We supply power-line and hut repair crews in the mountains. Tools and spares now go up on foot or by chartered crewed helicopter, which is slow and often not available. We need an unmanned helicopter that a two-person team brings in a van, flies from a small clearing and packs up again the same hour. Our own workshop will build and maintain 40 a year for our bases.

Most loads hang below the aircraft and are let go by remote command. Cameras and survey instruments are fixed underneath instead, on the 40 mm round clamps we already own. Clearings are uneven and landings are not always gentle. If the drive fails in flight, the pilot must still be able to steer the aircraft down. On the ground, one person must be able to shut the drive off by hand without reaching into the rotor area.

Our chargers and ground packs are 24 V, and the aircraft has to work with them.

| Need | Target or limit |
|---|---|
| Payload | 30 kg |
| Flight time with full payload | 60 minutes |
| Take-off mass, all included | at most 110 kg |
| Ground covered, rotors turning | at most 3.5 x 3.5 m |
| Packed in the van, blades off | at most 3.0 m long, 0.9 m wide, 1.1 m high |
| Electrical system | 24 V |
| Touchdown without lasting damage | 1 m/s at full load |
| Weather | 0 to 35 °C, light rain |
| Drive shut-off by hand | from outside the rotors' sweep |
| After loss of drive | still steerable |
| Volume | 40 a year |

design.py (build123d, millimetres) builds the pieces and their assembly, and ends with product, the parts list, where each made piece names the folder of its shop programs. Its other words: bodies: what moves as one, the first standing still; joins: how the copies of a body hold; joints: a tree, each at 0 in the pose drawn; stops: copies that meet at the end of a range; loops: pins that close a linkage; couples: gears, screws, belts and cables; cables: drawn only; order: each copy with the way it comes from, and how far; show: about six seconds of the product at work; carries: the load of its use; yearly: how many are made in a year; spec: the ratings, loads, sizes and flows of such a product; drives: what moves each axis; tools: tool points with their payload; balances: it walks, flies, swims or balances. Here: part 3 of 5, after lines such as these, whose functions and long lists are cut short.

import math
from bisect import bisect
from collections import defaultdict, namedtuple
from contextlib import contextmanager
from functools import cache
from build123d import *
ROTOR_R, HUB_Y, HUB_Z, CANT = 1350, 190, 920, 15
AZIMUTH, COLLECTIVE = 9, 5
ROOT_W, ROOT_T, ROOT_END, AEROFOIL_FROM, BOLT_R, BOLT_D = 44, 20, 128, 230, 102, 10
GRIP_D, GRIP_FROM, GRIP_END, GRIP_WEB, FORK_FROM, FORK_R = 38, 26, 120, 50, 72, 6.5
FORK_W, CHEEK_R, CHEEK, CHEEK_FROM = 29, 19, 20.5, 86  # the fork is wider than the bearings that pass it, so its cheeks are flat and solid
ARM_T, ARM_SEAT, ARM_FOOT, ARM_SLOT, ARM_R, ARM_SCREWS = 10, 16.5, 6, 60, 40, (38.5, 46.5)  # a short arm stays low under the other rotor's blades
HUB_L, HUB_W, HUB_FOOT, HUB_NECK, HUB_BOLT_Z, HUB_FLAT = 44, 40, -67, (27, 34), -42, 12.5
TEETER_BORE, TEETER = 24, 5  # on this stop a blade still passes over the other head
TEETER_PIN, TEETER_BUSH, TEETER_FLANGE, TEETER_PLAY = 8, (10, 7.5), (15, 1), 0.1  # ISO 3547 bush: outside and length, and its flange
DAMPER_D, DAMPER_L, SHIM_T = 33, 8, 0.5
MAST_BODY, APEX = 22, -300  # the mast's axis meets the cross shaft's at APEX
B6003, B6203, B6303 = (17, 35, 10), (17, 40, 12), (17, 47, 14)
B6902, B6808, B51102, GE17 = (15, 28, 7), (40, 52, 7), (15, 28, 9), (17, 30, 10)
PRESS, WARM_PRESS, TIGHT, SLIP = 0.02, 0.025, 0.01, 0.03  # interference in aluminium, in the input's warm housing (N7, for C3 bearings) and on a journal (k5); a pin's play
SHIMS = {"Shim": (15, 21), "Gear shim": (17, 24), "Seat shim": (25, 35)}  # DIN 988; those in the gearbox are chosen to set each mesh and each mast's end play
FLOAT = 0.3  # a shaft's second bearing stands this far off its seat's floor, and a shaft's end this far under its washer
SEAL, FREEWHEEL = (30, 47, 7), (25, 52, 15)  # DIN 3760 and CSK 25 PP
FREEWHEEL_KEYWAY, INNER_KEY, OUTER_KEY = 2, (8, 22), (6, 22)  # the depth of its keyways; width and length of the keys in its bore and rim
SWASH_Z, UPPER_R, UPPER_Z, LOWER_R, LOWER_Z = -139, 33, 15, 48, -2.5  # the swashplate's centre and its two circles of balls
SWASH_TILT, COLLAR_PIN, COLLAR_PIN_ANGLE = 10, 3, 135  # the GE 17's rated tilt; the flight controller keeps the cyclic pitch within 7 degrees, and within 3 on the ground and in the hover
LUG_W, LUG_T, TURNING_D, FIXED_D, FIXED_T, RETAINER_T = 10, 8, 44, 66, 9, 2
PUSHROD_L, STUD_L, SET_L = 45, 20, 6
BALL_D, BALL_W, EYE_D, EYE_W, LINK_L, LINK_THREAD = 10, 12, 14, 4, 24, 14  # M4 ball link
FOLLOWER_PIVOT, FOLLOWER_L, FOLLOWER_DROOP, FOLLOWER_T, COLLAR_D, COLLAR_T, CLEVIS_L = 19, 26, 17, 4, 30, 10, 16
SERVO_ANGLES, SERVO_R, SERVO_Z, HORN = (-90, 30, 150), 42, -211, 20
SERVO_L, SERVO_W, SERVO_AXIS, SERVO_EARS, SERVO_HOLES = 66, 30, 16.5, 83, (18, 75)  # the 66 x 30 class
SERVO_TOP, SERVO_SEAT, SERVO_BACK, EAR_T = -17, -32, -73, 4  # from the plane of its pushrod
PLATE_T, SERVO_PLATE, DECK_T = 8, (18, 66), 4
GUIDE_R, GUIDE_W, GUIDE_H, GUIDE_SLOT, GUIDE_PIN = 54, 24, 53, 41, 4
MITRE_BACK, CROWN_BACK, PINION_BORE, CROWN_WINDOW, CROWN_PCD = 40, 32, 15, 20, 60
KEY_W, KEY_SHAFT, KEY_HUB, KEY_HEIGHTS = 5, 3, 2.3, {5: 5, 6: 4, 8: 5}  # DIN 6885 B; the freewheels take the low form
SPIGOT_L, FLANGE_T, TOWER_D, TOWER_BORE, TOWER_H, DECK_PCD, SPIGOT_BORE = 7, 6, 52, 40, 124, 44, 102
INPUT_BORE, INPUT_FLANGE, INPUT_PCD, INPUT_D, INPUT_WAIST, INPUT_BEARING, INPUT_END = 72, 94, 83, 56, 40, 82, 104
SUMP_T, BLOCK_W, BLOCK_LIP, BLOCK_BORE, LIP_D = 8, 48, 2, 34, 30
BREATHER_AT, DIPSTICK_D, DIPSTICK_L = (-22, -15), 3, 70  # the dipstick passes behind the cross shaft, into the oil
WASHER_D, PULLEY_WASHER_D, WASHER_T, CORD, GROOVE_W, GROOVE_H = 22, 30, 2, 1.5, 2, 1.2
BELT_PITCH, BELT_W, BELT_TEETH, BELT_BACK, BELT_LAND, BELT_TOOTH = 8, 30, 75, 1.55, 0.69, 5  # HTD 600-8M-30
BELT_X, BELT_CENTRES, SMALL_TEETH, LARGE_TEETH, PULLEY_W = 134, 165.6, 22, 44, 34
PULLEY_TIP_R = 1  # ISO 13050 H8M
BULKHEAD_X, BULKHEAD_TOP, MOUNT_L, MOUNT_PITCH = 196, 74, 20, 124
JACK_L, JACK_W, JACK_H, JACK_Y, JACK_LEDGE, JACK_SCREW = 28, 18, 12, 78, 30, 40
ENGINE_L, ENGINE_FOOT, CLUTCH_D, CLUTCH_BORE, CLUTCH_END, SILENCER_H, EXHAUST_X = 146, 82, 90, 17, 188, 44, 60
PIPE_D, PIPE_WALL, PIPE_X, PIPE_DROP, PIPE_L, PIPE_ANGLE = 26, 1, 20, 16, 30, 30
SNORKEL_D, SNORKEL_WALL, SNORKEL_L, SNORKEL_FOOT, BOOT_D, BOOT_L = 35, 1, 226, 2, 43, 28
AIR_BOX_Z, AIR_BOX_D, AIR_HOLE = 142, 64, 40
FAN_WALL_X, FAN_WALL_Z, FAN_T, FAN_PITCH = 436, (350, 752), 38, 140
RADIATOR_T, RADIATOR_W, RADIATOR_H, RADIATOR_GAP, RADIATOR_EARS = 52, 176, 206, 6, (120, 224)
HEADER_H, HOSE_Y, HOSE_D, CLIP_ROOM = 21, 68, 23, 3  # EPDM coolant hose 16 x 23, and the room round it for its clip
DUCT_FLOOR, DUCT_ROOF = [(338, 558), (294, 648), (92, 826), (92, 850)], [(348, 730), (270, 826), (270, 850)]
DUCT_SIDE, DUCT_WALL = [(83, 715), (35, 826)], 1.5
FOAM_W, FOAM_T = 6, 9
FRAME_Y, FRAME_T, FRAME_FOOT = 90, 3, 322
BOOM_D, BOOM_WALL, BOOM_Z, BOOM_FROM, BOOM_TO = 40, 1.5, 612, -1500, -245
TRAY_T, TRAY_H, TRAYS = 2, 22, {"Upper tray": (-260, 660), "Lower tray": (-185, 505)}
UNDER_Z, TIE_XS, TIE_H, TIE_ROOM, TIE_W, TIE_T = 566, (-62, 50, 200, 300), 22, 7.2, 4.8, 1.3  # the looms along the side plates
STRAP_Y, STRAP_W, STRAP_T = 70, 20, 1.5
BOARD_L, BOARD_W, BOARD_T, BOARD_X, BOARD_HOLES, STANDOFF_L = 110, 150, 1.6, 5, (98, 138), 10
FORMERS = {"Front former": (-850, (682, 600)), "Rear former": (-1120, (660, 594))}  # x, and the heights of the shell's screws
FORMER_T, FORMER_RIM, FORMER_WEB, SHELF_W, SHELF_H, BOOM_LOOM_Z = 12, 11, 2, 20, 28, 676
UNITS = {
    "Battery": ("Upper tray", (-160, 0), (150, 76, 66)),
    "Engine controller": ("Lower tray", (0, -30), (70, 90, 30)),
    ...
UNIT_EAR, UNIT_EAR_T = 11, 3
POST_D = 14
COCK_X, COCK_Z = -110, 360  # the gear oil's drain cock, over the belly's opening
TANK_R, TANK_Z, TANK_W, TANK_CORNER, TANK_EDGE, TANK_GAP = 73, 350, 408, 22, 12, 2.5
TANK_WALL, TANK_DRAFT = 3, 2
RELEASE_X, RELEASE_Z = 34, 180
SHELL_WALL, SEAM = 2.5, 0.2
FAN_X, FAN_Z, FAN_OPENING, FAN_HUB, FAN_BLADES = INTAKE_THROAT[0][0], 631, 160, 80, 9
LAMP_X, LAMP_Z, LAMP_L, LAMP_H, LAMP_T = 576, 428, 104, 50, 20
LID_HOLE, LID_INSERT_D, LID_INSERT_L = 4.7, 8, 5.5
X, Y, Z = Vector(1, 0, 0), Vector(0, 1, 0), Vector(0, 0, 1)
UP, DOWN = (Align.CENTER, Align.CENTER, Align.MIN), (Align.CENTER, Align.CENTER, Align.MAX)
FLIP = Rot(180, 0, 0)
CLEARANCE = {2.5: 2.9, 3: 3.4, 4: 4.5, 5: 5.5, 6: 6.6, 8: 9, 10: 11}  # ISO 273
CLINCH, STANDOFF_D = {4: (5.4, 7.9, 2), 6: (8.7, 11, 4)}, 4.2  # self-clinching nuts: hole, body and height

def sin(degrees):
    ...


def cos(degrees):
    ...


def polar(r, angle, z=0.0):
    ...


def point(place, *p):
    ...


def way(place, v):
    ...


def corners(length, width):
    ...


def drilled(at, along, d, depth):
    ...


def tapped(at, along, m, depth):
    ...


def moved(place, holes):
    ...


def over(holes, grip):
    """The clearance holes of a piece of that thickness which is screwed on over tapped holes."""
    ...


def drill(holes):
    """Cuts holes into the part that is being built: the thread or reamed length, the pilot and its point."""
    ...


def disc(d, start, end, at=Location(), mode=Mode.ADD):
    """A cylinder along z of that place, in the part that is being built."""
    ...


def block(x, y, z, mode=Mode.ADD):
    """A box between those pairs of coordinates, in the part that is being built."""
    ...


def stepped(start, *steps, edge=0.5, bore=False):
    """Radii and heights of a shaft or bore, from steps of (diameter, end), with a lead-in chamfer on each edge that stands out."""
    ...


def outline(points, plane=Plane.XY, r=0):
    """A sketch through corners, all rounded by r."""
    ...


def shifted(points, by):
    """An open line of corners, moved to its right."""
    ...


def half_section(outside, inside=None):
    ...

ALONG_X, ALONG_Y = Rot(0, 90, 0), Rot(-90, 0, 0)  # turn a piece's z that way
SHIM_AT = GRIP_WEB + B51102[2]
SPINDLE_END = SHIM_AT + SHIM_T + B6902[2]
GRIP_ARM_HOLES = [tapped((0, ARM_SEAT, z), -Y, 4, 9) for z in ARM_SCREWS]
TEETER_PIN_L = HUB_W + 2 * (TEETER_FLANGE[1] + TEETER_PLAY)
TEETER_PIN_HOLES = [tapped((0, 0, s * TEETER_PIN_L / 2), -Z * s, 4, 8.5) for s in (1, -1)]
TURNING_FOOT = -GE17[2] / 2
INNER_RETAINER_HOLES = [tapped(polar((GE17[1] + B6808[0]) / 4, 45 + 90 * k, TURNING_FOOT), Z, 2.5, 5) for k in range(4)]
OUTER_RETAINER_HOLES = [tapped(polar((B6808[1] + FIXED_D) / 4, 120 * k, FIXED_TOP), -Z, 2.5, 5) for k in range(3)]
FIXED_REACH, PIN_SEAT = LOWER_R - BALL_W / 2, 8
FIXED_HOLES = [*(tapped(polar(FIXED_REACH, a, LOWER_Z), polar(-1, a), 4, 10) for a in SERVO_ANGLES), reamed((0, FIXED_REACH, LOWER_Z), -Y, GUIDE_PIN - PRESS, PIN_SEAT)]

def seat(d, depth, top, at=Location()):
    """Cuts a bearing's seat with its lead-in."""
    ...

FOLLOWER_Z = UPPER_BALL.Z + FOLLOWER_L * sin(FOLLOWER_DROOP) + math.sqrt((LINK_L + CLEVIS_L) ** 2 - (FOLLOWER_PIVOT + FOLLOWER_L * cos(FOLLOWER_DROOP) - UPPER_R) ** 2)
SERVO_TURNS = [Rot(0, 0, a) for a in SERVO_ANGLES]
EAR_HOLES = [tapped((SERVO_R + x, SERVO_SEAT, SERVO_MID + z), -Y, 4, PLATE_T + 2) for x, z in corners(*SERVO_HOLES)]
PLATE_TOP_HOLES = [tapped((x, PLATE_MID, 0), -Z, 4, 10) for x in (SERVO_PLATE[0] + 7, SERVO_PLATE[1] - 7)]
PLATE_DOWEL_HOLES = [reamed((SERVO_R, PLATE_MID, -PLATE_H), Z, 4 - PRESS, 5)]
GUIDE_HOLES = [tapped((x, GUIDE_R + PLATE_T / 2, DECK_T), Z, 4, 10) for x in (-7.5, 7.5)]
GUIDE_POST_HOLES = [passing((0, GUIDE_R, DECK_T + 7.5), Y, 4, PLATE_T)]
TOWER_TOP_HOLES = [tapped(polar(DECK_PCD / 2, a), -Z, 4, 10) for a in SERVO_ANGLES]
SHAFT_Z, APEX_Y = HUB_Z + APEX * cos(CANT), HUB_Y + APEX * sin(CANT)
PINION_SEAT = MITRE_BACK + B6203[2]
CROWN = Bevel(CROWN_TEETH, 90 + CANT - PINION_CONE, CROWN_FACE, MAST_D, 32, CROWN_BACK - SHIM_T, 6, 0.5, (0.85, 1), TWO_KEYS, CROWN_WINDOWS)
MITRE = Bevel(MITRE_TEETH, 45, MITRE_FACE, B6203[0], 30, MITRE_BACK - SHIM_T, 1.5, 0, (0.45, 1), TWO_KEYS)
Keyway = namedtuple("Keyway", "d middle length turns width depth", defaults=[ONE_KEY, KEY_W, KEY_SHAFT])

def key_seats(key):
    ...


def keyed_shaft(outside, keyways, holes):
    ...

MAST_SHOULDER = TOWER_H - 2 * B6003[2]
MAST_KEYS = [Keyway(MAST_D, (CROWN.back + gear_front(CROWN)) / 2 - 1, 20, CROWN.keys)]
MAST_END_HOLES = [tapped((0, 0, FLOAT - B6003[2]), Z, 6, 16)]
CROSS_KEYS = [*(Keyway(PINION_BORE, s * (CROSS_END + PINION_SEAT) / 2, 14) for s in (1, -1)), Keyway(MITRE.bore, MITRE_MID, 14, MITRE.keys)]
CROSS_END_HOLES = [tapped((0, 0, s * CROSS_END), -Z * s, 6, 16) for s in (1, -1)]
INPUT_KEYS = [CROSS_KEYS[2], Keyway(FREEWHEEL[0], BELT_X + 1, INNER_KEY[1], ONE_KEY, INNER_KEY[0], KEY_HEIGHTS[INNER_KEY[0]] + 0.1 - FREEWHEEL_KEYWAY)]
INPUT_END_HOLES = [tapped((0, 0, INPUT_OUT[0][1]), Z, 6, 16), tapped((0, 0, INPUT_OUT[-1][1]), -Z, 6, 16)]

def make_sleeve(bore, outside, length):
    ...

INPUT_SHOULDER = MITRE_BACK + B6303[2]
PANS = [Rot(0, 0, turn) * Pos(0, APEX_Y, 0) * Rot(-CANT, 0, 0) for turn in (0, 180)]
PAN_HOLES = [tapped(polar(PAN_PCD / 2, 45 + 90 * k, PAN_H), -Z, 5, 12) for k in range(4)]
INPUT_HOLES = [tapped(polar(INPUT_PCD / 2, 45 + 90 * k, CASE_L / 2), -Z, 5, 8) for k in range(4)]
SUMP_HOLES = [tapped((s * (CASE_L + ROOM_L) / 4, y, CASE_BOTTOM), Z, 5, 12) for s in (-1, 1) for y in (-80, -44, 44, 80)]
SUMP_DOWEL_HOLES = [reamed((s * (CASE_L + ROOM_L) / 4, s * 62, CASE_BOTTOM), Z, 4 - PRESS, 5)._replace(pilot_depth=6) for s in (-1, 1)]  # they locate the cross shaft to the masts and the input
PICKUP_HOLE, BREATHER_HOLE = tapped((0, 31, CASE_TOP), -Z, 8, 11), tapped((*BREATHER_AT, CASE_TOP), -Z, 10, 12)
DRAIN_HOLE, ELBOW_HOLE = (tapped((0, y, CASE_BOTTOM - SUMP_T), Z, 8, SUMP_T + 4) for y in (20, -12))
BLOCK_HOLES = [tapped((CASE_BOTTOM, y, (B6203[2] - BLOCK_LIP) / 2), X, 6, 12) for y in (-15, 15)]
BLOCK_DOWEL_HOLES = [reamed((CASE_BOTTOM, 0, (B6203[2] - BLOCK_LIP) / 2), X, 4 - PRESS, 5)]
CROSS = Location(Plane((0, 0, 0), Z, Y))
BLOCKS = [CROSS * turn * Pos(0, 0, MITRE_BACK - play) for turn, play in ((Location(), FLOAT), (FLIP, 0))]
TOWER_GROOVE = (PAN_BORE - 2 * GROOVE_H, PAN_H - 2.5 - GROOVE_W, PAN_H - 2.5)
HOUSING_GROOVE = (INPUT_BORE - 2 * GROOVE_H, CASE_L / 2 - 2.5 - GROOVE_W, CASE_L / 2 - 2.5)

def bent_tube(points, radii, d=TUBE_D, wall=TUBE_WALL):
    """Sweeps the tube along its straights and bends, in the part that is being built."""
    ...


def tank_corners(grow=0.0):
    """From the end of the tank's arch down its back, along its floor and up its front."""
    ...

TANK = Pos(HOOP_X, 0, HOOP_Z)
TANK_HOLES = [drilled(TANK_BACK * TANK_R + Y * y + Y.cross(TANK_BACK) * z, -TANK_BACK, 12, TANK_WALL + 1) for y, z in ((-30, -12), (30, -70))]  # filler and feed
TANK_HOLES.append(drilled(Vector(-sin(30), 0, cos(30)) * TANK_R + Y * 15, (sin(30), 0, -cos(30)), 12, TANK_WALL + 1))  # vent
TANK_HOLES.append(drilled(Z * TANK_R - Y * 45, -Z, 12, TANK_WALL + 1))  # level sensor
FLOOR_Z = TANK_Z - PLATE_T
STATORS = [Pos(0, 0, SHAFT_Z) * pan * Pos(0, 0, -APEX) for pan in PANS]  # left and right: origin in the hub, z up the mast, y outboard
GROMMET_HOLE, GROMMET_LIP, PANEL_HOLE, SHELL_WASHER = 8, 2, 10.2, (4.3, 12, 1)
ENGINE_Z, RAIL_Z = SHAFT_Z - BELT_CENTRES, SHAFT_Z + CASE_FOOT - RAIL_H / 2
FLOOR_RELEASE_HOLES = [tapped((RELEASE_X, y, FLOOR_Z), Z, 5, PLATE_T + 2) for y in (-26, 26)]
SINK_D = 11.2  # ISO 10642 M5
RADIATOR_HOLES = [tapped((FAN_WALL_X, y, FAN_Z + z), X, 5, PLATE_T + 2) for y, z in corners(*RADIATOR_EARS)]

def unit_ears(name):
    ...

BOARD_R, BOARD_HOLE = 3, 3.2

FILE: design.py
SOCKETS = {  # the middle of each on the board
    "Battery": (-43, 51), "Generator": (-43, -51), "Flight controller": (30, 0), "Stop switch": (-22, 66),
    **{f"{side} servo {k}": (47, s * (16 + 13 * k)) for side, s in (("left", 1), ("right", -1)) for k in (1, 2, 3)},
    "Speed pickup": (47, 14), "Payload release": (47, 0), "Fan enable": (47, -14), "Fan": (-14, -62),
    "Engine controller": (12, -8), "Fuel pump": (12, 8), "left lamp": (30, 66), "right lamp": (30, -66),
}


@cache
def make_power_board():
    with BuildPart() as board:
        with BuildSketch():
            RectangleRounded(BOARD_L, BOARD_W, BOARD_R)
            with Locations(*corners(*BOARD_HOLES)):
                Circle(BOARD_HOLE / 2, mode=Mode.SUBTRACT)
        extrude(amount=BOARD_T)
    return board.part


# ================================================================ Belt drive. The small pulley turns about z, the large one lies toward +x.
SMALL_R, LARGE_R = (teeth * BELT_PITCH / math.tau for teeth in (SMALL_TEETH, LARGE_TEETH))
BELT_ANGLE = math.degrees(math.acos((SMALL_R - LARGE_R) / BELT_CENTRES))  # where it leaves each pulley
TOOTH_SINK, GROOVE_D = 1.5, BELT_TOOTH + 0.3
PULLEY_GROOVES = [drilled(polar(LARGE_R - TOOTH_SINK, 360 / LARGE_TEETH * k, PULLEY_W / 2), -Z, GROOVE_D, PULLEY_W) for k in range(LARGE_TEETH)]
PULLEY_WINDOWS = [drilled(polar(39.5, 18 + 36 * k, PULLEY_W / 2), -Z, 18, PULLEY_W) for k in range(10)]
PULLEY_BORE, PULLEY_LIP = FREEWHEEL[1] - 0.06, FREEWHEEL[1] - 4  # half of the interference is left at 80 C
PULLEY_KEYWAY = FREEWHEEL[1] / 2 - FREEWHEEL_KEYWAY + KEY_HEIGHTS[OUTER_KEY[0]] + 0.2


def pulley_outline(teeth, first=0):
    """Round-bottomed grooves that flare out into rounded tips."""
    r = teeth * BELT_PITCH / math.tau
    with BuildSketch() as sketch:
        Circle(r - BELT_LAND)
        with PolarLocations(r - TOOTH_SINK, teeth):
            Circle(GROOVE_D / 2, mode=Mode.SUBTRACT)
        fillet(sketch.vertices(), PULLEY_TIP_R)
    return Rot(0, 0, 360 / teeth * first) * sketch.sketch


@cache
def make_pulley():
    with BuildPart() as pulley:
        extrude(pulley_outline(LARGE_TEETH), PULLEY_W / 2, both=True)
        Hole(PULLEY_LIP / 2)
        drill(PULLEY_WINDOWS)
        seat(PULLEY_BORE, PULLEY_W / 2 + FREEWHEEL[2], PULLEY_W / 2)
        block((0, PULLEY_KEYWAY), (-OUTER_KEY[0] / 2, OUTER_KEY[0] / 2), (-PULLEY_W, PULLEY_W), Mode.SUBTRACT)
    return pulley.part


def belt_teeth():
    """Centres of the teeth, from the far side of the large pulley round to that of the small one."""
    wrap, run, along = LARGE_R * math.radians(BELT_ANGLE), BELT_CENTRES * sin(BELT_ANGLE), polar(1, BELT_ANGLE + 90)
    for s in range(0, BELT_TEETH * BELT_PITCH // 2, BELT_PITCH):
        if s < wrap + run:
            yield X * BELT_CENTRES + polar(LARGE_R - TOOTH_SINK, math.degrees(min(s, wrap) / LARGE_R)) + along * max(s - wrap, 0)
        else:
            yield polar(SMALL_R - TOOTH_SINK, BELT_ANGLE + math.degrees((s - wrap - run) / SMALL_R))


@cache
def make_belt():
    with BuildPart() as belt:
        with BuildSketch():
            for height, mode in ((BELT_BACK, Mode.ADD), (-BELT_LAND, Mode.SUBTRACT)):
                large = [X * BELT_CENTRES + polar(LARGE_R + height, a) for a in (-BELT_ANGLE, 0, BELT_ANGLE)]
                small = [polar(SMALL_R + height, a) for a in (BELT_ANGLE, 180, -BELT_ANGLE)]
                with BuildLine():
                    for arc, other in ((large, small), (small, large)):
                        ThreePointArc(*arc)
                        Line(arc[-1], other[0])
                make_face(mode=mode)
            with Locations(*{(p.X, s * p.Y + 0) for p in belt_teeth() for s in (1, -1)}):
                Circle(BELT_TOOTH / 2)  # the fillets at the teeth's roots aren't drawn
        extrude(amount=BELT_W / 2, both=True)
    return belt.part


# ================================================================ Standard parts
# Heads by thread: diameter, height, key
HEADS = {
    "Cap": {2.5: (4.5, 2.5, 2), 3: (5.5, 3, 2.5), 4: (7, 4, 3), 5: (8.5, 5, 4), 6: (10, 6, 5), 8: (13, 8, 6), 10: (16, 10, 8)},
    "Low": {10: (16, 6, 7)},
    "Button": {3: (5.7, 1.65, 2), 4: (7.6, 2.2, 2.5), 6: (10.5, 3.3, 4)},
    "Countersunk": {5: (SINK_D, 0, 3)},
    "Set": {5: (5, 0, 2.5)},
}
NUTS = {6: (10, 5.2, 7), 10: (16, 8.4, 11.4)}  # across flats, hexagon, overall


def hexagon(across, start, end, mode=Mode.ADD):
    with BuildSketch(Plane.XY.offset(start), mode=Mode.PRIVATE) as sketch:
        RegularPolygon(across / 2, 6, major_radius=False)
    extrude(sketch.sketch, end - start, mode=mode)


@cache
def make_screw(kind, m, length):
    d, height, key = HEADS[kind][m]
    tip = min(0.12 * m, 0.6)
    head = {
        "Cap": [(m / 2, 0), (d / 2, 0), (d / 2, 0.9 * height), (0.45 * d, height)],
        "Button": [(m / 2, 0), (d / 2, 0), (d / 2, 0.15 * height), (0.45 * d, 0.4 * height), (0.35 * d, 0.75 * height), (0.23 * d, height)],
        "Countersunk": [(m / 2, (m - d) / 2), (d / 2, 0)],
        "Set": [(m / 2, 0)],
    }["Cap" if kind == "Low" else kind]
    with BuildPart() as part:
        revolve(half_section([(m / 2 - tip, -length), (m / 2, tip - length), *head]), Axis.Z)
        hexagon(key, height - (0.55 * height or 2.2), height, Mode.SUBTRACT)
    return part.part

@cache
def make_jack_screw():
    """ISO 4017, threaded up to its head."""
    with BuildPart() as part:
        revolve(half_section(stepped(-JACK_SCREW, (5, 0))[:2] + [(2.5, 0)]), Axis.Z)
        hexagon(8, 0, 3.5)
    return part.part


@cache
def make_nut(m, across, height, overall=0):
    with BuildPart() as nut:
        revolve(half_section(stepped(0, (1.16 * across, height), edge=0.08 * across)), Axis.Z)
        hexagon(across, 0, height, Mode.INTERSECT)
        if overall:
            disc(0.92 * across, height, overall)
        Hole(m / 2)
    return nut.part


@cache
def make_round(bore, start, *steps, edge=0.3):
    """A turned standard part, from steps of (diameter, end)."""
    with BuildPart() as part:
        revolve(half_section(stepped(start, *steps, edge=edge)), Axis.Z)
        if bore:
            Hole(bore / 2)
    return part.part


def make_clinch_nut(m):
    return make_round(m, -0.9, (CLINCH[m][0], 0), CLINCH[m][1:], edge=0.1)


def make_dowel(d, length):
    return make_round(0, 0, (d, length), edge=d / 10)


@cache
def make_teeter_pin():
    with BuildPart() as pin:
        revolve(half_section(stepped(-TEETER_PIN_L / 2, (TEETER_PIN, TEETER_PIN_L / 2), edge=0.3)), Axis.Z)
        drill(TEETER_PIN_HOLES)
    return pin.part


def make_teeter_bush():
    return make_round(TEETER_PIN + SLIP, TEETER_FLANGE[1] - TEETER_BUSH[1], (TEETER_BUSH[0], 0), TEETER_FLANGE)


def make_shim(name):
    bore, outside = SHIMS[name]
    return make_sleeve(bore + 0.1, outside - 0.2, SHIM_T)


def make_threaded_rod(length):
    return make_round(0, -length, (4, 0), edge=0.5)


def make_tube_plug(d, wall):
    return make_round(0, -12, (d - 2 * wall + 0.8, 0), (d, 4), edge=0.7)  # squeezed in the tube


@cache
def make_plug(m, length, height, dipstick=0):
    """A hexagon on a thread, with a cap or a sensor's body above it."""
    with BuildPart() as plug:
        disc(m, -length, 0)
        hexagon(m + 4, 0, 5)
        if height:
            disc(m + 2, 0, height)
        if dipstick:
            disc(DIPSTICK_D, -dipstick, 0)
    return plug.part


ELBOW_H, ELBOW_L = 10, 18


@cache
def make_drain_elbow():
    """Its nipple swivels, and points to +x."""
    with BuildPart() as elbow:
        disc(ELBOW_HOLE.d, -SUMP_T, ELBOW_H + 4)
        hexagon(ELBOW_HOLE.d + 4, 0, 5)
        disc(6, 0, ELBOW_L, Pos(0, 0, ELBOW_H) * ALONG_X)
    return elbow.part


COCK_L, COCK_PORT = 24, 20


@cache
def make_drain_cock():
    """On an M10 stud; its nipple points to -y, its capped outlet to +y."""
    with BuildPart() as cock:
        disc(10, -PANEL_STUD, 0)
        hexagon(17, 0, COCK_L + 8)
        disc(6, -COCK_PORT, 0, Pos(0, 0, COCK_L) * ALONG_Y)
        disc(11, 0, COCK_PORT - 4, Pos(0, 0, COCK_L) * ALONG_Y)
    return cock.part


def make_grommet():
    return make_round(4.2, -SHELL_WALL - GROMMET_LIP, (POST_D, -SHELL_WALL), (GROMMET_HOLE, 0), edge=0.4)


@cache
def make_lid_insert():
    """Pressed into the shell from inside, so that the screw draws its flange against the wall."""
    return make_round(3, -LID_INSERT_L, (LID_INSERT_D, -SHELL_WALL - 0.1), (LID_HOLE + 0.05, -0.3), edge=0.2)


@cache
def make_key(width, length):
    with BuildPart() as key:
        Box(length, width, KEY_HEIGHTS[width], align=UP)
        chamfer(key.edges().filter_by(Axis.X), 0.2)
    return key.part


@cache
def make_o_ring(groove_d):
    with BuildPart() as part:
        Torus((groove_d + CORD) / 2, CORD / 2)
    return part.part


@cache
def make_lip_seal():
    (r, outer), width = (SEAL[0] / 2, SEAL[1] / 2), SEAL[2]
    with BuildPart() as seal:
        revolve(outline([(outer, 0), (outer, width), (r + 1.5, width), (r, 2), (r + 1.6, 0.4), (r + 2.8, 0.4), (r + 2.8, width - 2), (outer - 2, width - 2), (outer - 2, 0)], Plane.XZ), Axis.Z)
    return seal.part


def make_inner_ring(bore, outside, width):
    return make_sleeve(bore, bore + 0.32 * (outside - bore), width)


@cache
def make_outer_ring(bore, outside, width):
    """With the balls and shields."""
    land = 0.32 * (outside - bore)
    with BuildPart() as part:
        disc(outside, 0, width)
        Hole((bore + land + 0.1) / 2)
        for z in (0, width):
            disc(outside - land, z - 0.3, z + 0.3, mode=Mode.SUBTRACT)
    return part.part


THRUST_WASHER = 3.2


@cache
def make_thrust_race():
    """The housing washer with its caged balls."""
    with BuildPart() as part:
        disc(B51102[1], 0, THRUST_WASHER)
        disc(B51102[1] - 2, 0, B51102[2] - THRUST_WASHER)
        Hole((B51102[0] + 1) / 2)
    return part.part


SPHERE_D, SPHERE_W = 25, 14  # GE 17


@cache
def make_swash_ball():
    with BuildPart() as ball:
        Sphere(SPHERE_D / 2)
        Box(SPHERE_D + 1, SPHERE_D + 1, SPHERE_W, mode=Mode.INTERSECT)
        Hole(GE17[0] / 2)
    return ball.part


@cache
def make_swash_socket():
    with BuildPart() as socket:
        Cylinder(GE17[1] / 2, GE17[2])
        Sphere(SPHERE_D / 2 + 0.03, mode=Mode.SUBTRACT)
    return socket.part


@cache
def make_link_ball():
    with BuildPart() as ball:
        Sphere(BALL_D / 2)
        Cylinder(3, BALL_W)
        Hole(2.03)
    return ball.part


@cache
def make_link_eye():
    """Its shank points to +x."""
    with BuildPart() as eye:
        Cylinder(EYE_D / 2, EYE_W)
        block((0, 11), (-2.5, 2.5), (-EYE_W / 2, EYE_W / 2))
        disc(7.5, 9, LINK_L, ALONG_X)
        disc(4, LINK_L - LINK_THREAD, LINK_L, ALONG_X, Mode.SUBTRACT)
        Sphere(BALL_D / 2 + 0.03, mode=Mode.SUBTRACT)
    return eye.part


@cache
def make_clevis():
    """DIN 71752 G 4 x 8; its shank points to +x."""
    with BuildPart() as clevis:
        block((-5, 10), (-4, 4), (-4, 4))
        fillet(clevis.edges().filter_by(Axis.Z).group_by(Axis.X)[0], 3)
        disc(7.5, 10, CLEVIS_L, ALONG_X)
        block((-5, 8), (-4, 4), (-FOLLOWER_T / 2 - 0.08, FOLLOWER_T / 2 + 0.08), Mode.SUBTRACT)
        disc(4, 7, CLEVIS_L, ALONG_X, Mode.SUBTRACT)
        Hole(2)
    return clevis.part


def keyed_bore(d, start, end, depth=KEY_HUB, width=KEY_W):
    disc(d, start, end, mode=Mode.SUBTRACT)
    block((0, d / 2 + depth), (-width / 2, width / 2), (start, end), Mode.SUBTRACT)


@cache
def make_freewheel():
    with BuildPart() as part:
        disc(FREEWHEEL[1], 0, FREEWHEEL[2])
        chamfer(part.edges().filter_by(GeomType.CIRCLE), 0.5)
        keyed_bore(FREEWHEEL[0], 0, FREEWHEEL[2], FREEWHEEL_KEYWAY, INNER_KEY[0])
        block((-OUTER_KEY[0] / 2, OUTER_KEY[0] / 2), (FREEWHEEL[1] / 2 - FREEWHEEL_KEYWAY, FREEWHEEL[1]), (0, FREEWHEEL[2]), Mode.SUBTRACT)
    return part.part


# ================================================================ Bought units
HORN_FOOT, SERVO_GLAND = SERVO_TOP + 3, Vector(SERVO_W / 2 + 5, 0, SERVO_TOP - 6)


@cache
def make_servo():
    """The output turns about z."""
    with BuildPart() as servo:
        with BuildSketch(Plane((0, SERVO_L / 2 - SERVO_AXIS, SERVO_BACK))):
            RectangleRounded(SERVO_W, SERVO_L, 3)
        extrude(amount=SERVO_TOP - SERVO_BACK)
        with BuildSketch(Plane((0, SERVO_L / 2 - SERVO_AXIS, SERVO_SEAT))):
            RectangleRounded(SERVO_W - 2, SERVO_EARS, 2)
            with Locations(*corners(*SERVO_HOLES)):
                Circle(CLEARANCE[4] / 2, mode=Mode.SUBTRACT)
        extrude(amount=EAR_T)
        disc(8, 0, SERVO_GLAND.X, Pos(0, 0, SERVO_GLAND.Z) * ALONG_X)
        disc(8.06, SERVO_TOP - 14, SERVO_TOP, mode=Mode.SUBTRACT)
    return servo.part


@cache
def make_servo_horn():
    with BuildPart() as horn:
        with BuildSketch(Plane.XY.offset(HORN_FOOT)):
            Circle(8)
            SlotCenterPoint((HORN / 2, 0), (HORN, 0), 10)
            with Locations((HORN, 0)):
                Circle(2, mode=Mode.SUBTRACT)
        extrude(amount=-BALL_W / 2 - HORN_FOOT)
        disc(8, SERVO_TOP - 14, HORN_FOOT)
    return horn.part


# The engine has its origin on its shaft, in the face of its mounts.
ENGINE_X = BULKHEAD_X + PLATE_T + MOUNT_L
ENGINE_MOUNT_HOLES = [tapped((0, y, z), X, 6, 15) for y, z in corners(MOUNT_PITCH, MOUNT_PITCH)]
EXHAUST_HOLES = [tapped((EXHAUST_X, y, -ENGINE_FOOT), Z, 6, 14) for y in (-25, 25)]
HOSE_Z = FAN_Z - (RADIATOR_H - HEADER_H) / 2
COOLANT_PORTS, THROTTLE, STUB_D = [Vector(44, y, HOSE_Z - ENGINE_Z) for y in (-HOSE_Y, HOSE_Y)], Vector(30, 0, 102), 16
AIR_BOX = Pos(THROTTLE.X, 0, AIR_BOX_Z) * ALONG_Y


@cache
def make_engine():
    with BuildPart() as engine:
        with BuildSketch(Plane.YZ):  # the spider that carries it
            for angle in (45, -45):
                SlotCenterToCenter(MOUNT_PITCH * math.sqrt(2), 26, rotation=angle)
        extrude(amount=26)
        for start, end, less in ((4, 102, 10), (8, 34, 0), (38, 78, 0), (82, 100, 0)):  # the core, then side, rotor and side housings
            with BuildSketch(Plane.YZ.offset(start)):
                SlotOverall(154 - less, 128 - less, rotation=90)
            extrude(amount=end - start)
        disc(104, 100, ENGINE_L, ALONG_X)  # starter-generator and water pump
        disc(14, 0, 96, Pos(EXHAUST_X, 0, 0) * Rot(-31, 0, 0))  # spark plug, pointing at the engine door
        disc(34, 0, AIR_BOX_Z, Pos(THROTTLE.X, 0, 0))  # throttle body
        disc(AIR_BOX_D, -SNORKEL_FOOT - BOOT_L, SNORKEL_FOOT + BOOT_L, AIR_BOX)  # air box with its filter
        disc(BOOT_D, SNORKEL_FOOT, SNORKEL_L, AIR_BOX, Mode.SUBTRACT)
        for port in COOLANT_PORTS:  # an elbow on the side housing
            block((10, 28), (0, 1.15 * port.Y), (port.Z - 7, port.Z + 10))
            disc(STUB_D, 20, port.X, Pos(0, port.Y, port.Z) * ALONG_X)
        block((EXHAUST_X - 19, EXHAUST_X + 17), (-35, 35), (-ENGINE_FOOT, 0))  # exhaust flange
        disc(MAST_BODY + 0.06, -1, 100, ALONG_X, Mode.SUBTRACT)
        drill(ENGINE_MOUNT_HOLES + EXHAUST_HOLES)
    return engine.part


CLUTCH_FROM = BELT_X - PULLEY_W / 2 - 2
ENGINE_KEYS, ENGINE_END_HOLES = [Keyway(CLUTCH_BORE, CLUTCH_END - 20, 20)], [tapped((0, 0, CLUTCH_FROM + FLOAT), Z, 6, 16)]


@cache
def make_engine_shaft():
    return keyed_shaft(stepped(CLUTCH_FROM + FLOAT, (CLUTCH_BORE, CLUTCH_END), (MAST_BODY, ENGINE_X + 100)), ENGINE_KEYS, ENGINE_END_HOLES)


@cache
def make_clutch():
    flange, drum = 2 * SMALL_R + 10, BELT_X + PULLEY_W / 2
    with BuildPart() as clutch:
        revolve(half_section(stepped(CLUTCH_FROM, (flange, drum - PULLEY_W), (SMALL_R, drum), (flange, drum + 4), (CLUTCH_D, CLUTCH_END))), Axis.Z)
        extrude(Pos(0, 0, BELT_X) * pulley_outline(SMALL_TEETH, 0.5), PULLEY_W / 2, both=True)
        keyed_bore(CLUTCH_BORE, CLUTCH_FROM, CLUTCH_END)
    return clutch.part


def make_snorkel_boot():
    return make_sleeve(SNORKEL_D - 1.8, BOOT_D + 0.2, BOOT_L)  # stretched by 5%, its wall squeezed by 20%


def make_snorkel():
    """It lies level, so that no rain runs in, and fetches cool air from a hole in the left flank."""
    return make_sleeve(SNORKEL_D - 2 * SNORKEL_WALL, SNORKEL_D, SNORKEL_L)


@cache
def make_silencer():
    with BuildPart() as silencer:
        with BuildSketch(Plane((-2, 0, -ENGINE_FOOT - SILENCER_H / 2), Y, X)):
            SlotOverall(140, SILENCER_H)
        extrude(amount=ENGINE_L)
        knee = Vector(PIPE_X, 0, -ENGINE_FOOT - SILENCER_H - PIPE_DROP)  # the tail pipe blows down and to the left, clear of shell, leg and load
        bent_tube([knee + Z * (PIPE_DROP + 5), knee, knee + Vector(0, sin(PIPE_ANGLE), -cos(PIPE_ANGLE)) * PIPE_L], [PIPE_D], PIPE_D, PIPE_WALL)
        drill(over(EXHAUST_HOLES, SILENCER_H))
    return silencer.part


RADIATOR_BACK = FAN_WALL_X - RADIATOR_GAP - RADIATOR_T
RADIATOR_TOP, CORE_H = FAN_Z + RADIATOR_H / 2, RADIATOR_H - 2 * HEADER_H
RADIATOR_PORTS = [Vector(RADIATOR_BACK - 14, port.Y, HOSE_Z) for port in COOLANT_PORTS]
DUCT_HOLES = [[tapped((RADIATOR_BACK, y, HOSE_Z), X, 4, 8) for y in (-40, 40)], [tapped((RADIATOR_BACK + 8, y, RADIATOR_TOP), -Z, 4, 8) for y in (-65, 65)]]


@cache
def make_radiator():
    with BuildPart() as radiator:
        with BuildSketch(Plane((RADIATOR_BACK, 0, FAN_Z), Y, X)):
            RectangleRounded(RADIATOR_W, RADIATOR_H, 5)
            with GridLocations(11, 0, 15, 1):
                Rectangle(8, CORE_H, mode=Mode.SUBTRACT)
        extrude(amount=RADIATOR_T)
        for h in RADIATOR_HOLES:  # angled ears
            out = math.copysign(1, h.at.Z - FAN_Z)
            block((FAN_WALL_X - EAR_T, FAN_WALL_X), (h.at.Y - 9, h.at.Y + 9), (h.at.Z - 14 * out, h.at.Z + 7 * out))
            block((FAN_WALL_X - RADIATOR_GAP, FAN_WALL_X), (h.at.Y - 9, h.at.Y + 9), (h.at.Z - 18 * out, h.at.Z - 10 * out))
        for port in RADIATOR_PORTS:
            disc(STUB_D, port.X, RADIATOR_BACK, Pos(0, port.Y, port.Z) * ALONG_X)
        disc(28, RADIATOR_H / 2, RADIATOR_H / 2 + 16, Pos(RADIATOR_BACK + RADIATOR_T / 2, 30, FAN_Z))  # pressure cap
        drill(over(RADIATOR_HOLES, EAR_T) + DUCT_HOLES[0] + DUCT_HOLES[1])
    return radiator.part


def duct_body(inset=0.0):
    """Its side view cut to its front view."""
    low, high = (FAN_Z + s * (CORE_H / 2 + DUCT_WALL) for s in (-1, 1))
    floor, roof = ([(RADIATOR_BACK, z), (RADIATOR_BACK - 8, z), *line] for z, line in ((low, DUCT_FLOOR), (high, DUCT_ROOF)))
    side = shifted([(DUCT_SIDE[0][0], low - 1), *DUCT_SIDE, (DUCT_SIDE[1][0], HUB_Z)], -inset)
    with BuildPart() as body:
        extrude(outline(shifted(floor, inset) + shifted(roof[::-1], inset), Plane.XZ), FRAME_Y, both=True)
        extrude(outline(side + [Vector(-p.X, p.Y) for p in side[::-1]], Plane.YZ), FAN_WALL_X, X, mode=Mode.INTERSECT)
        for port in RADIATOR_PORTS:  # the floor arches over each hose
            disc(HOSE_D + 2 * (CLIP_ROOM + inset), DUCT_FLOOR[0][0], FAN_WALL_X, Pos(0, port.Y, port.Z) * ALONG_X, Mode.SUBTRACT)
    return body.part


@cache
def make_outlet_duct():
    """Its nozzle stands just under the vent, so that the jet draws fresh air through the bay and over the gearcase."""
    outside, inside, half = duct_body(), duct_body(DUCT_WALL), DUCT_SIDE[0][0]
    flange = (RADIATOR_BACK - UNIT_EAR_T, RADIATOR_BACK)
    with BuildPart() as duct:
        add(outside)
        block(flange, (STUB_D - HOSE_Y, HOSE_Y - STUB_D), (HOSE_Z - 7, FAN_Z))
        block(flange, (-half, half), (FAN_Z, RADIATOR_TOP + UNIT_EAR_T))
        for h in DUCT_HOLES[1]:
            block((RADIATOR_BACK, h.at.X + 7), (h.at.Y - 12, h.at.Y + 12), (RADIATOR_TOP, RADIATOR_TOP + UNIT_EAR_T))
        add(inside, mode=Mode.SUBTRACT)
        drill(over(DUCT_HOLES[0] + DUCT_HOLES[1], UNIT_EAR_T))
    return duct.part


@cache
def make_radiator_seal():
    """Squeezed by a third, so that all the fan's air goes through the core."""
    with BuildPart() as seal:
        with BuildSketch(Plane((FAN_WALL_X - RADIATOR_GAP / 2, 0, FAN_Z), Y, X)):
            Rectangle(RADIATOR_W, RADIATOR_W)
            Rectangle(RADIATOR_W - 2 * FOAM_W, RADIATOR_W - 2 * FOAM_W, mode=Mode.SUBTRACT)
        extrude(amount=FOAM_T / 2, both=True)
    return seal.part


@cache
def make_fan_frame():
    with BuildPart() as frame:
        with BuildSketch():
            RectangleRounded(FAN_OPENING + 6, FAN_OPENING + 6, 13)
            Circle(FAN_OPENING / 2, mode=Mode.SUBTRACT)
            with Locations(*corners(FAN_PITCH, FAN_PITCH)):
                Circle(CLEARANCE[4] / 2, mode=Mode.SUBTRACT)
        extrude(amount=FAN_T)
        with BuildSketch():  # struts and the motor's base
            Circle(FAN_HUB / 2)
            for angle in (45, -45):
                Rectangle(FAN_OPENING + 4, 6, rotation=angle)
        extrude(amount=5)
        disc(FAN_HUB - 20, 0, FAN_T - 8)
    return frame.part


@cache
def make_fan_rotor():
    with BuildPart() as vane:
        for r, chord, angle in ((FAN_HUB / 2 - 4, 34, 48), (FAN_OPENING / 2 - 5, 48, 28)):
            with BuildSketch(Plane((r, 0, FAN_T / 2 + 2), Y, X)):
                Rectangle(chord, 2, rotation=angle)
        loft()
    with BuildPart() as rotor:
        disc(FAN_HUB, 6, FAN_T - 1)
        fillet(rotor.edges().sort_by(Axis.Z)[-1], 3)
        disc(FAN_HUB - 26, FAN_T - 2, FAN_T, mode=Mode.SUBTRACT)
        with PolarLocations(0, FAN_BLADES):
            add(vane.part)
        disc(FAN_HUB - 19.8, 0, FAN_T - 7.9, mode=Mode.SUBTRACT)
    return rotor.part


SOCKET_H = 6


@cache
def make_unit(name):
    """A case with two ears and its sockets on top."""
    length, width, height = UNITS[name][2]
    with BuildPart() as unit:
        Box(length, width, height, align=UP)
        fillet(unit.edges().filter_by(Axis.Z), 4)
        chamfer(unit.edges().group_by(Axis.Z)[-1], 1.5)
        Box(12, width - 12, height + SOCKET_H, align=UP)
        with BuildSketch():
            RectangleRounded(length + 2 * UNIT_EAR, 20, 4)
            with Locations(*unit_ears(name)):
                Circle(CLEARANCE[4] / 2, mode=Mode.SUBTRACT)
        extrude(amount=UNIT_EAR_T)
    return unit.part


RELEASE_FLANGE = 8


@cache
def make_payload_release():
    """Its origin is the middle of its flange, under the tank's floor."""
    drop = RELEASE_Z - FLOOR_Z
    with BuildPart() as release:
        with BuildSketch():
            RectangleRounded(40, 66, 8)
        extrude(amount=-RELEASE_FLANGE)
        with BuildSketch():
            RectangleRounded(40, 38, 6)
        extrude(amount=drop + 44)
        with BuildSketch(Plane.XZ):  # the hook, shut
            with Locations((0, drop + 30)):
                SlotOverall(60, 36, rotation=90)
                SlotOverall(40, 16, rotation=90, mode=Mode.SUBTRACT)
        extrude(amount=7, both=True)
        drill(moved(Pos(-RELEASE_X, 0, -FLOOR_Z), over(FLOOR_RELEASE_HOLES, RELEASE_FLANGE)))
    return release.part


PANEL_STUD, PANEL_WASHER = 14, 1.5


@cache
def make_lamp():
    """A teardrop, blunt toward +x, on a hollow M10 stud."""
    shape = [(-0.5, 0), (-0.3, 0.2), (0, 0.42), (0.2, 0.5), (0.42, 0.34), (0.5, 0)]
    with BuildPart() as lamp:
        with BuildSketch(Plane.XY.offset(LAMP_T - LAMP_H / 2)):
            with BuildLine():
                side = Spline(*[(LAMP_L * u, LAMP_H * v) for u, v in shape], tangents=((0.6, 1), (0, -1)))
                Line(side @ 1, side @ 0)
            make_face()
        revolve(axis=Axis((0, 0, LAMP_T - LAMP_H / 2), X), revolution_arc=180)
        split(bisect_by=Plane.XY)
        disc(10, -PANEL_STUD, 0)
    return lamp.part


def make_filler():
    return make_round(0, -PANEL_STUD, (10, 0), (24, 3), (19, 9), edge=1)


def make_stop_switch():
    return make_round(0, -PANEL_STUD, (10, 0), (16, 3), (9, 7), (20, 12), edge=1)


def make_main_switch():
    return make_round(0, -PANEL_STUD, (10, 0), (16, 3), (11, 6), edge=1)


FITTING_L, LEVEL_L, LEVEL_HEAD = 16, 190, (14, 10)
LEVEL = TANK * Pos(TANK_HOLES[3].at + Z * FITTING_L)


def make_level_sensor():
    """Its probe is pushed through a tank fitting, down to just above the floor."""
    return make_round(0, -LEVEL_L, (4.5, 0), LEVEL_HEAD)


def make_tank_fitting():
    return make_round(4, -FITTING_L, (8, -3), (18, 0), (TANK_HOLES[0].d + 1.2, TANK_WALL + 0.3), (TANK_HOLES[0].d + 2.4, 2 * TANK_WALL), edge=0.3)  # squeezed in the wall, its barb behind it


@cache
def make_cable_tie():
    """Round a bar of the side plate, and the loom on its -y side."""
    with BuildPart() as tie:
        for grow, mode in ((TIE_T, Mode.ADD), (0, Mode.SUBTRACT)):
            block((-TIE_W / 2, TIE_W / 2), (-TIE_ROOM - grow, FRAME_T + grow), (-TIE_H / 2 - grow, TIE_H / 2 + grow), mode)
        block((-4, 4), (FRAME_T, FRAME_T + 5.6), (-4, 4))  # its head
    return tie.part


@cache
def make_tank_strap():
    """Round the tank and its floor."""
    with BuildPart() as strap:
        with BuildSketch(Plane.XZ):
            for grow, mode in ((STRAP_T, Mode.ADD), (0, Mode.SUBTRACT)):
                rear, heel, toe, front = tank_corners(grow)
                with BuildLine():
                    ThreePointArc(front, (0, TANK_R + grow), rear)
                    Polyline(rear, heel, heel - Y * PLATE_T, toe - Y * PLATE_T, toe, front)
                make_face(mode=mode)
        extrude(amount=STRAP_W / 2, both=True)
    return strap.part


# ================================================================ Putting it together: each copy gets its place, its body and its step
# Every screw in metal that has no lock nut goes in with thread locker; the joins don't list it
PLACES, BODIES, BODY = defaultdict(list), defaultdict(list, frame=[]), {}
ORDER, JOINS, JOINTS, LOOPS, STOPS, DRIVES = [], [], [], [], [], []
BENCH, HERE = [ORDER], Location()


def copy(name, place=HERE, body="frame"):
    PLACES[name].append(place)
    name = f"{name}-{len(PLACES[name])}"
    BODIES[body].append(name)
    BODY[name] = body
    return name


def put(copies, toward=Z, travel=0):
    BENCH[-1].append({"put": copies} | ({"from": list(toward), "travel": travel} if travel else {}))
    return copies


def fit(name, place=HERE, body="frame", toward=Z, travel=0, **joins):
    """One copy in one step; toward is in the piece's own axes."""
    new = put([copy(name, place, body)], way(place, toward), travel)[0]
    JOINS.extend([new, other, kind] for kind, others in joins.items() for other in others)
    return new


def tied(name, place, *round_these):
    fit(name, place, tie=round_these)
    BENCH[-1][-1]["in_place"] = "tied"


@contextmanager
def group(name, toward=Z, travel=0):
    BENCH.append([])
    yield
    ORDER.append({"group": name, "steps": BENCH.pop()})
    put([f"@{name}"], toward, travel)


def facing(hole, back=0.0):
    """The place over a hole's mouth, with z pointing out of it."""
    return Location(Plane(hole.at - hole.along * back, z_dir=-hole.along))


def screws(length, holes, grip, place=HERE, body="frame", kind="Cap"):
    return put([copy(f"{kind} screw M{h.d}x{length}", place * facing(h, grip), body) for h in holes], way(place, -holes[0].along), length + 2 - min(grip, 0))


BOLTS = {"Blade bolt": (BOLT_D, 60, 2 * CHEEK, 2 * CHEEK + 0.5), "Hub bolt": (6, 35, 2 * HUB_FLAT, 2 * HUB_FLAT - 2)}  # thread, length, grip and plain shank


def bolt(name, place, body):
    """A bolt and its lock nut along z, through a grip that is centred on the place; a washer takes up a shank that runs right through."""
    m, length, grip, shank = BOLTS[name]
    under, washer = place * FLIP * Pos(0, 0, grip / 2), shank > grip
    fit(name, place * Pos(0, 0, grip / 2), body, Z, length + 2)
    if washer:
        fit(f"Washer M{m}", under, body, Z, length - grip + 2)
    fit(f"Lock nut M{m}", under * Pos(0, 0, washer * WASHER_T), body, Z, length - grip + 2)


def bearing(size, place, shaft, housing, travel, **pressed):
    """shaft and housing are bodies; inner and outer name what a ring is pressed with."""
    rings = {"inner": copy(f"Bearing {size} inner", place, shaft), "outer": copy(f"Bearing {size} outer", place, housing)}
    JOINS.extend([rings[side], other, "press"] for side, other in pressed.items())
    return put(list(rings.values()), way(place, Z), travel)


def keys(keyways, place, body):
    for key in keyways:
        for key_seat in key_seats(key):
            fit(f"Key {key.width}x{key.length}", place * key_seat, body, Z, key.width + 1)


def end_screw(hole, place, body, washer="End washer"):
    fit(washer, place * facing(hole, FLOAT), body, Z, 30)
    screws(16, [hole], FLOAT + WASHER_T, place, body)


def clinch(name, places, sheet):
    for place in places:
        fit(name, place, "frame", -Z if name == "Standoff" else Z, 12, press=[sheet])


def joint(moves, on, place, kind="hinge", **words):
    JOINTS.append({"name": moves, "type": kind, "on": on, "moves": moves, "at": list(place.position), "axis": list(way(place, Z)), **words})


def ball_link(at, toward, axis, body, carrier, jam_nut=True):
    """A ball link screwed onto its rod; the ball is square to the face of the piece that carries it."""
    toward = toward.normalized()
    if jam_nut:
        fit("Thin nut M4", Location(Plane(at + toward * LINK_L, z_dir=toward)), body, -Z, LINK_THREAD + 2)
    eye = copy("Link eye", Location(Plane(at, toward, axis - toward * axis.dot(toward))), body)
    put([eye, copy("Link ball", Location(Plane(at, z_dir=axis)), carrier)], -toward, LINK_THREAD + 2)


def ball_screw(at, axis, carrier, travel=22):
    fit("Cap screw M4x20", Location(Plane(at + axis * BALL_W / 2, z_dir=axis)), carrier, Z, travel)


def ball_loop(first, second, at):
    LOOPS.append({"type": "ball", "between": [first, second], "at": list(at)})


SIDES = ("left", "right")
GEARBOX = Pos(0, 0, SHAFT_Z)
TOWERS = [GEARBOX * pan for pan in PANS]
ROTORS = [stator * Rot(0, 0, turn) for stator, turn in zip(STATORS, (90 + AZIMUTH, -AZIMUTH))]
SERVOS = [[stator * turn * Pos(SERVO_R, 0, SERVO_Z) * ALONG_Y for turn in SERVO_TURNS] for stator in STATORS]
CROSS_SHAFT, INPUT = GEARBOX * CROSS, GEARBOX * ALONG_X * Rot(0, 0, 90)
ENGINE, CRANK = Pos(ENGINE_X, 0, ENGINE_Z), Location(Plane((0, 0, ENGINE_Z), Z, X))
TRAY_PLACES = {name: Pos(x, 0, z) for name, (x, z) in TRAYS.items()}
SHELVES = {name: place * Pos(0, 0, TRAY_T) for name, place in TRAY_PLACES.items()} | {name: Pos(x, 0, BOOM_Z + SHELF_H) for name, (x, _) in FORMERS.items()}
UNIT_PLACES = {name: SHELVES[shelf] * Pos(*at) for name, (shelf, at, _) in UNITS.items()}
ELBOW, COCK = GEARBOX * Location(Plane(ELBOW_HOLE.at, -X, -Z)), Pos(COCK_X, -FRAME_Y, COCK_Z) * ALONG_Y
BOARD = TRAY_PLACES["Upper tray"] * Pos(BOARD_X, 0, STANDOFF_L)
PICKUP_H, PICKUP_L = 16, 9

def build_gearbox():
    body = "cross shaft"
    with group(body):
        fit("Cross shaft", CROSS_SHAFT, body)
        keys(CROSS_KEYS[2:], CROSS_SHAFT, body)
        fit("Mitre gear", CROSS_SHAFT * FLIP, body, -Z, 60)
        fit("Gear shim", CROSS_SHAFT * Pos(0, 0, MITRE.back), body, Z, 40)
        for place, keyway, hole, turn in zip(BLOCKS, CROSS_KEYS, CROSS_END_HOLES, (HERE, FLIP)):
            place = GEARBOX * place
            seat_copy = fit("Bearing block", place, "frame", Z, 40)
            bearing(6203, CROSS_SHAFT * turn * Pos(0, 0, MITRE_BACK), body, "frame", 40, inner="Cross shaft-1", outer=seat_copy)
            fit("Dowel 4x10", place * facing(BLOCK_DOWEL_HOLES[0], -5), "frame", Z, 8, press=[seat_copy])
            fit("Shim", CROSS_SHAFT * turn * Pos(0, 0, PINION_SEAT), body, Z, 20)
            keys([keyway], CROSS_SHAFT, body)
            fit("Pinion", CROSS_SHAFT * turn * Pos(0, 0, APEX_Y), body, Z, 30)
            end_screw(hole, CROSS_SHAFT, body)
    joint(body, "frame", CROSS_SHAFT)
    sump = fit("Sump", GEARBOX, "frame", -Z, 20, glue=["Bearing block-1", "Bearing block-2"])  # flange sealant round the screws, which hold it
    screws(16, [h for place in BLOCKS for h in moved(place, BLOCK_HOLES)], SUMP_T, GEARBOX)
    with group("gearcase", Z, 85):
        case = fit("Gearcase", GEARBOX, glue=[sump])  # flange sealant
        for hole in SUMP_DOWEL_HOLES:
            fit("Dowel 4x10", GEARBOX * facing(hole, -5), "frame", Z, 8, press=[case])
    screws(16, SUMP_HOLES, SUMP_T, GEARBOX)
    fit("Drain elbow", ELBOW, "frame", Z, 20)
    for name, hole, travel in (("Drain plug", DRAIN_HOLE, 20), ("Breather", BREATHER_HOLE, DIPSTICK_L + 2), ("Speed pickup", PICKUP_HOLE, 20)):
        fit(name, GEARBOX * facing(hole), "frame", Z, travel)

    body = "input shaft"
    with group("input cartridge", X, 60):
        housing = fit("Input housing", INPUT)
        fit("Housing O-ring", INPUT * Pos(0, 0, sum(HOUSING_GROOVE[1:]) / 2), "frame", -Z, 10)
        first = bearing(6303, INPUT * Pos(0, 0, INPUT_SHOULDER) * FLIP, body, "frame", 25, outer=housing)[0]
        fit("Input spacer", INPUT * Pos(0, 0, INPUT_SHOULDER), body, Z, 55)
        second = bearing(6303, INPUT * Pos(0, 0, INPUT_BEARING), body, "frame", 25, outer=housing)[0]
        fit("Input shaft", INPUT, body, Z, 90, press=[first, second])
        fit("Lip seal", INPUT * Pos(0, 0, INPUT_END - SEAL[2]), "frame", Z, 55, press=[housing])
        fit("Gear shim", INPUT * Pos(0, 0, MITRE.back), body, -Z, 20)
        keys(INPUT_KEYS, INPUT, body)
        fit("Mitre gear", INPUT * FLIP, body, Z, 30)
        end_screw(INPUT_END_HOLES[0], INPUT, body)
    joint(body, "frame", INPUT)
    screws(12, INPUT_HOLES, FLANGE_T, INPUT)
    with group("pulley", X, 40):
        pulley = fit("Pulley", CRANK * Pos(BELT_CENTRES, 0, BELT_X), body)
        for x in (BELT_X - FREEWHEEL[2], BELT_X):
            fit("Freewheel", INPUT * Pos(0, 0, x), body, Z, 35, press=[pulley])
        fit("Key {}x{}".format(*OUTER_KEY), INPUT * Location(Plane((0, FREEWHEEL[1] / 2 - FREEWHEEL_KEYWAY, BELT_X), Z, Y)), body, X, 30, glue=[pulley])
    end_screw(INPUT_END_HOLES[1], INPUT, body, "Pulley washer")

    for side, tower, rotor in zip(SIDES, TOWERS, ROTORS):
        body, mast = f"{side} rotor", rotor * Pos(0, 0, APEX)
        fit("Seat shim", tower * Pos(0, 0, -B6003[2] - SHIM_T), "frame", Z, 60)  # the case is warmed, and the mast's foot bearing drops in onto this
        with group(f"{side} mast", way(tower, Z), 60):
            shaft = fit("Mast", mast, body)
            fit("Gear shim", mast * Pos(0, 0, CROWN.back), body, -Z, 45)
            keys(MAST_KEYS, mast, body)
            fit("Crown wheel", mast * FLIP, body, Z, 45)
            fit("Crown spacer", mast, body, -Z, 25)
            bearing(6003, mast * FLIP, body, "frame", 15, inner=shaft, outer="Gearcase-1")
            with group(f"{side} tower", way(tower, Z), 270):  # pressed on by a tube on the inner rings, with the mast's foot on the anvil
                housing = fit("Tower", tower)
                for k in range(2):
                    bearing(6003, tower * Pos(0, 0, MAST_SHOULDER + k * B6003[2]), body, "frame", 25, inner=shaft, outer=housing)
                fit("Tower O-ring", tower * Pos(0, 0, sum(TOWER_GROOVE[1:]) / 2), "frame", -Z, 10)
            end_screw(MAST_END_HOLES[0], mast, body)
        joint(body, "frame", rotor)
        screws(16, PAN_HOLES, FLANGE_T, tower)


def build_servos(side, deck, servos, post):
    up = way(deck, Z)
    for k, (turn, servo) in enumerate(zip(SERVO_TURNS, servos), 1):
        horn = f"{side} servo {k}"
        with group(horn, up, 110):
            plate = fit("Servo plate", deck * turn)
            fit("Dowel 4x10", deck * turn * facing(PLATE_DOWEL_HOLES[0], -5), "frame", Z, 8, press=[plate])
            unit = put([copy("Servo", servo), copy("Servo horn", servo, horn)], way(servo, Z), 50)
            screws(12, EAR_HOLES, EAR_T, deck * turn)
        joint(horn, "frame", servo, range=[-45, 45])
        DRIVES.append({"joint": horn, "by": unit, "rated": 4, "peak": 8, "speed": 400})
    with group(f"{side} deck", up, 160):
        fit("Servo deck", deck)
        fit("Swash guide", deck, "frame", Z, 10)
        screws(12, GUIDE_HOLES, DECK_T, deck)
        fit("Shoulder post", post, "frame", Z, 10)
        screws(16, [tapped(h.at, h.along, 4, 16) for h in GUIDE_POST_HOLES], 0, deck)
    screws(12, TOWER_TOP_HOLES + [h for turn in SERVO_TURNS for h in moved(turn, PLATE_TOP_HOLES)], DECK_T, deck)


def spans(side, rotor):
    """The two blades' places; those of the clockwise rotor lie the other way up."""
    return [rotor * Rot(0, 0, turn) * Rot(COLLECTIVE if side == "left" else 180 - COLLECTIVE, 0, 0) for turn in (0, 180)]


def build_head(side, rotor):
    mast, teeter = f"{side} rotor", f"{side} teeter"
    hub = fit("Hub", rotor, mast)
    ends = [rotor * ALONG_Y * turn for turn in (HERE, FLIP)]
    for end in ends:
        fit("Teeter bush", end * Pos(0, 0, HUB_W / 2), mast, Z, 10, press=[hub])
    spindle = fit("Spindle", rotor * ALONG_X, teeter, Z, 95)
    fit("Teeter pin", ends[0], teeter, Z, 45, press=[spindle])
    for end in ends:  # the washers keep the pin in, and run on the bushes' flanges
        fit("Shell washer", end * Pos(0, 0, TEETER_PIN_L / 2), teeter, Z, 8)
        screws(8, TEETER_PIN_HOLES[:1], SHELL_WASHER[2], end, teeter, "Button")
    joint(teeter, mast, rotor * ALONG_Y, range=[-TEETER, TEETER])
    STOPS.extend({"joint": teeter, "at": at, "between": [spindle, hub]} for at in (-TEETER, TEETER))
    for k, span in enumerate(spans(side, rotor), 1):
        body, place = f"{side} pitch {k}", span * ALONG_X
        fit("Damper", place * Pos(0, 0, HUB_L / 2 - DAMPER_L), mast, Z, 55, press=[hub])
        with group(f"{side} grip {k}", way(span, X), 80):
            grip = fit("Grip", place, body)
            fit("Pitch arm", place, body, Y, 10)
            screws(12, GRIP_ARM_HOLES, ARM_FOOT, place, body)
            bearing(6902, place * Pos(0, 0, GRIP_FROM + B6902[2]) * FLIP, teeter, body, 40, outer=grip)
        put([copy("Thrust race", place * Pos(0, 0, GRIP_WEB), body), copy("Thrust washer", place * Pos(0, 0, SHIM_AT - THRUST_WASHER), teeter)], way(span, X), 70)
        fit("Shim", place * Pos(0, 0, SHIM_AT), teeter, Z, 62)
        bearing(6902, place * Pos(0, 0, SHIM_AT + SHIM_T), teeter, body, 62, outer=grip)
        fit("Washer M10", place * Pos(0, 0, SPINDLE_END), teeter, Z, 55)
        fit("Cap screw M10x20", place * Pos(0, 0, SPINDLE_END + WASHER_T), teeter, Z, 72)
        joint(body, teeter, place, range=[-19, 19])


def build_swashplate(side, stator, rotor):
    """With its follower and pitch links; it hangs under the head before both go onto the mast."""
    up, mast, upper, lower = way(stator, Z), f"{side} rotor", rotor * Pos(0, 0, SWASH_Z), stator * Pos(0, 0, SWASH_Z)
    slider, turning, fixed, arm, link = (f"{side} {name}" for name in ("swash ball", "turning ring", "fixed ring", "follower arm", "follower link"))
    feet = []
    for k, span in enumerate(spans(side, rotor), 1):
        grip, rod, top, across = f"{side} pitch {k}", f"{side} pitch link {k}", point(span, 0, ARM_R, 0), way(span, Y)
        out = (across - up * across.dot(up)).normalized()
        foot = point(upper, 0, 0, UPPER_Z) + out * UPPER_R
        feet.append((foot, out))
        with group(rod, out, 20):
            fit("Pitch rod", Location(Plane((foot + top) / 2, z_dir=top - foot)), rod)
            ball_link(foot, top - foot, out, rod, turning)
            ball_link(top, foot - top, across, rod, grip)
        ball_screw(top, across, grip)
        joint(rod, turning, Location(Plane(foot, z_dir=top - foot)), "ball")
        ball_loop(rod, grip, top)

    with group(f"{side} swashplate", -up, 30):
        outer = fit("Fixed ring", lower, fixed)
        race = bearing(6808, upper * Pos(0, 0, TURNING_FOOT), turning, fixed, 20, outer=outer)[0]
        fit("Outer retainer", lower, fixed, Z, 10)
        screws(6, OUTER_RETAINER_HOLES, RETAINER_T, lower, fixed)
        inner = fit("Turning ring", upper, turning, Z, 20, press=[race])
        JOINS.append([put([copy("Swash ball", upper, slider), copy("Swash socket", upper, turning)], -up, 20)[1], inner, "press"])
        fit("Inner retainer", upper, turning, -Z, 10)
        screws(6, INNER_RETAINER_HOLES, RETAINER_T, upper, turning)
        fit("Dowel 4x26", lower * facing(FIXED_HOLES[-1], -PIN_SEAT), fixed, Z, 12, press=[outer])
    for foot, out in feet:
        ball_screw(foot, out, turning)
    joint(slider, mast, upper, "slide", range=[-15, 15])
    joint(turning, slider, upper, "ball", range=[-SWASH_TILT, SWASH_TILT])
    joint(fixed, turning, lower)
    LOOPS.append({"type": "slot", "between": ["frame", fixed], "at": list(point(lower, 0, GUIDE_R + PLATE_T / 2, LOWER_Z)), "axis": list(way(lower, Y)), "along": list(up)})

    place = rotor * Pos(0, 0, FOLLOWER_Z)
    pivot = place * Pos(FOLLOWER_PIVOT, 0, 0) * ALONG_Y * Rot(0, 0, FOLLOWER_DROOP)
    knee, foot, out = pivot * Pos(FOLLOWER_L, 0, 0), point(upper, UPPER_R, 0, UPPER_Z), way(rotor, X)
    clevis = Location(Plane(knee.position, foot - knee.position, way(knee, Z)))
    with group(f"{side} follower", out, 60):
        collar = fit("Follower collar", place, mast)
        fit("Follower arm", pivot * Pos(0, 0, -FOLLOWER_T / 2), arm, X, 15)
        fit("Dowel 4x10", pivot * Pos(0, 0, -5), mast, Z, 12, press=[collar])
        fork = fit("Clevis", clevis, link, X, 15)
        fit("Dowel 4x10", knee * Pos(0, 0, -5), link, Z, 12, press=[fork])  # the clevis's own pin, which a spring clip holds
        fit("Follower stud", clevis * ALONG_X * Pos(0, 0, 8 + STUD_L), link, Z, 12)
        ball_link(foot, knee.position - foot, out, link, turning, jam_nut=False)  # it jams against the clevis
    ball_screw(foot, out, turning)
    joint(arm, mast, pivot)
    joint(link, arm, knee)
    ball_loop(link, turning, foot)
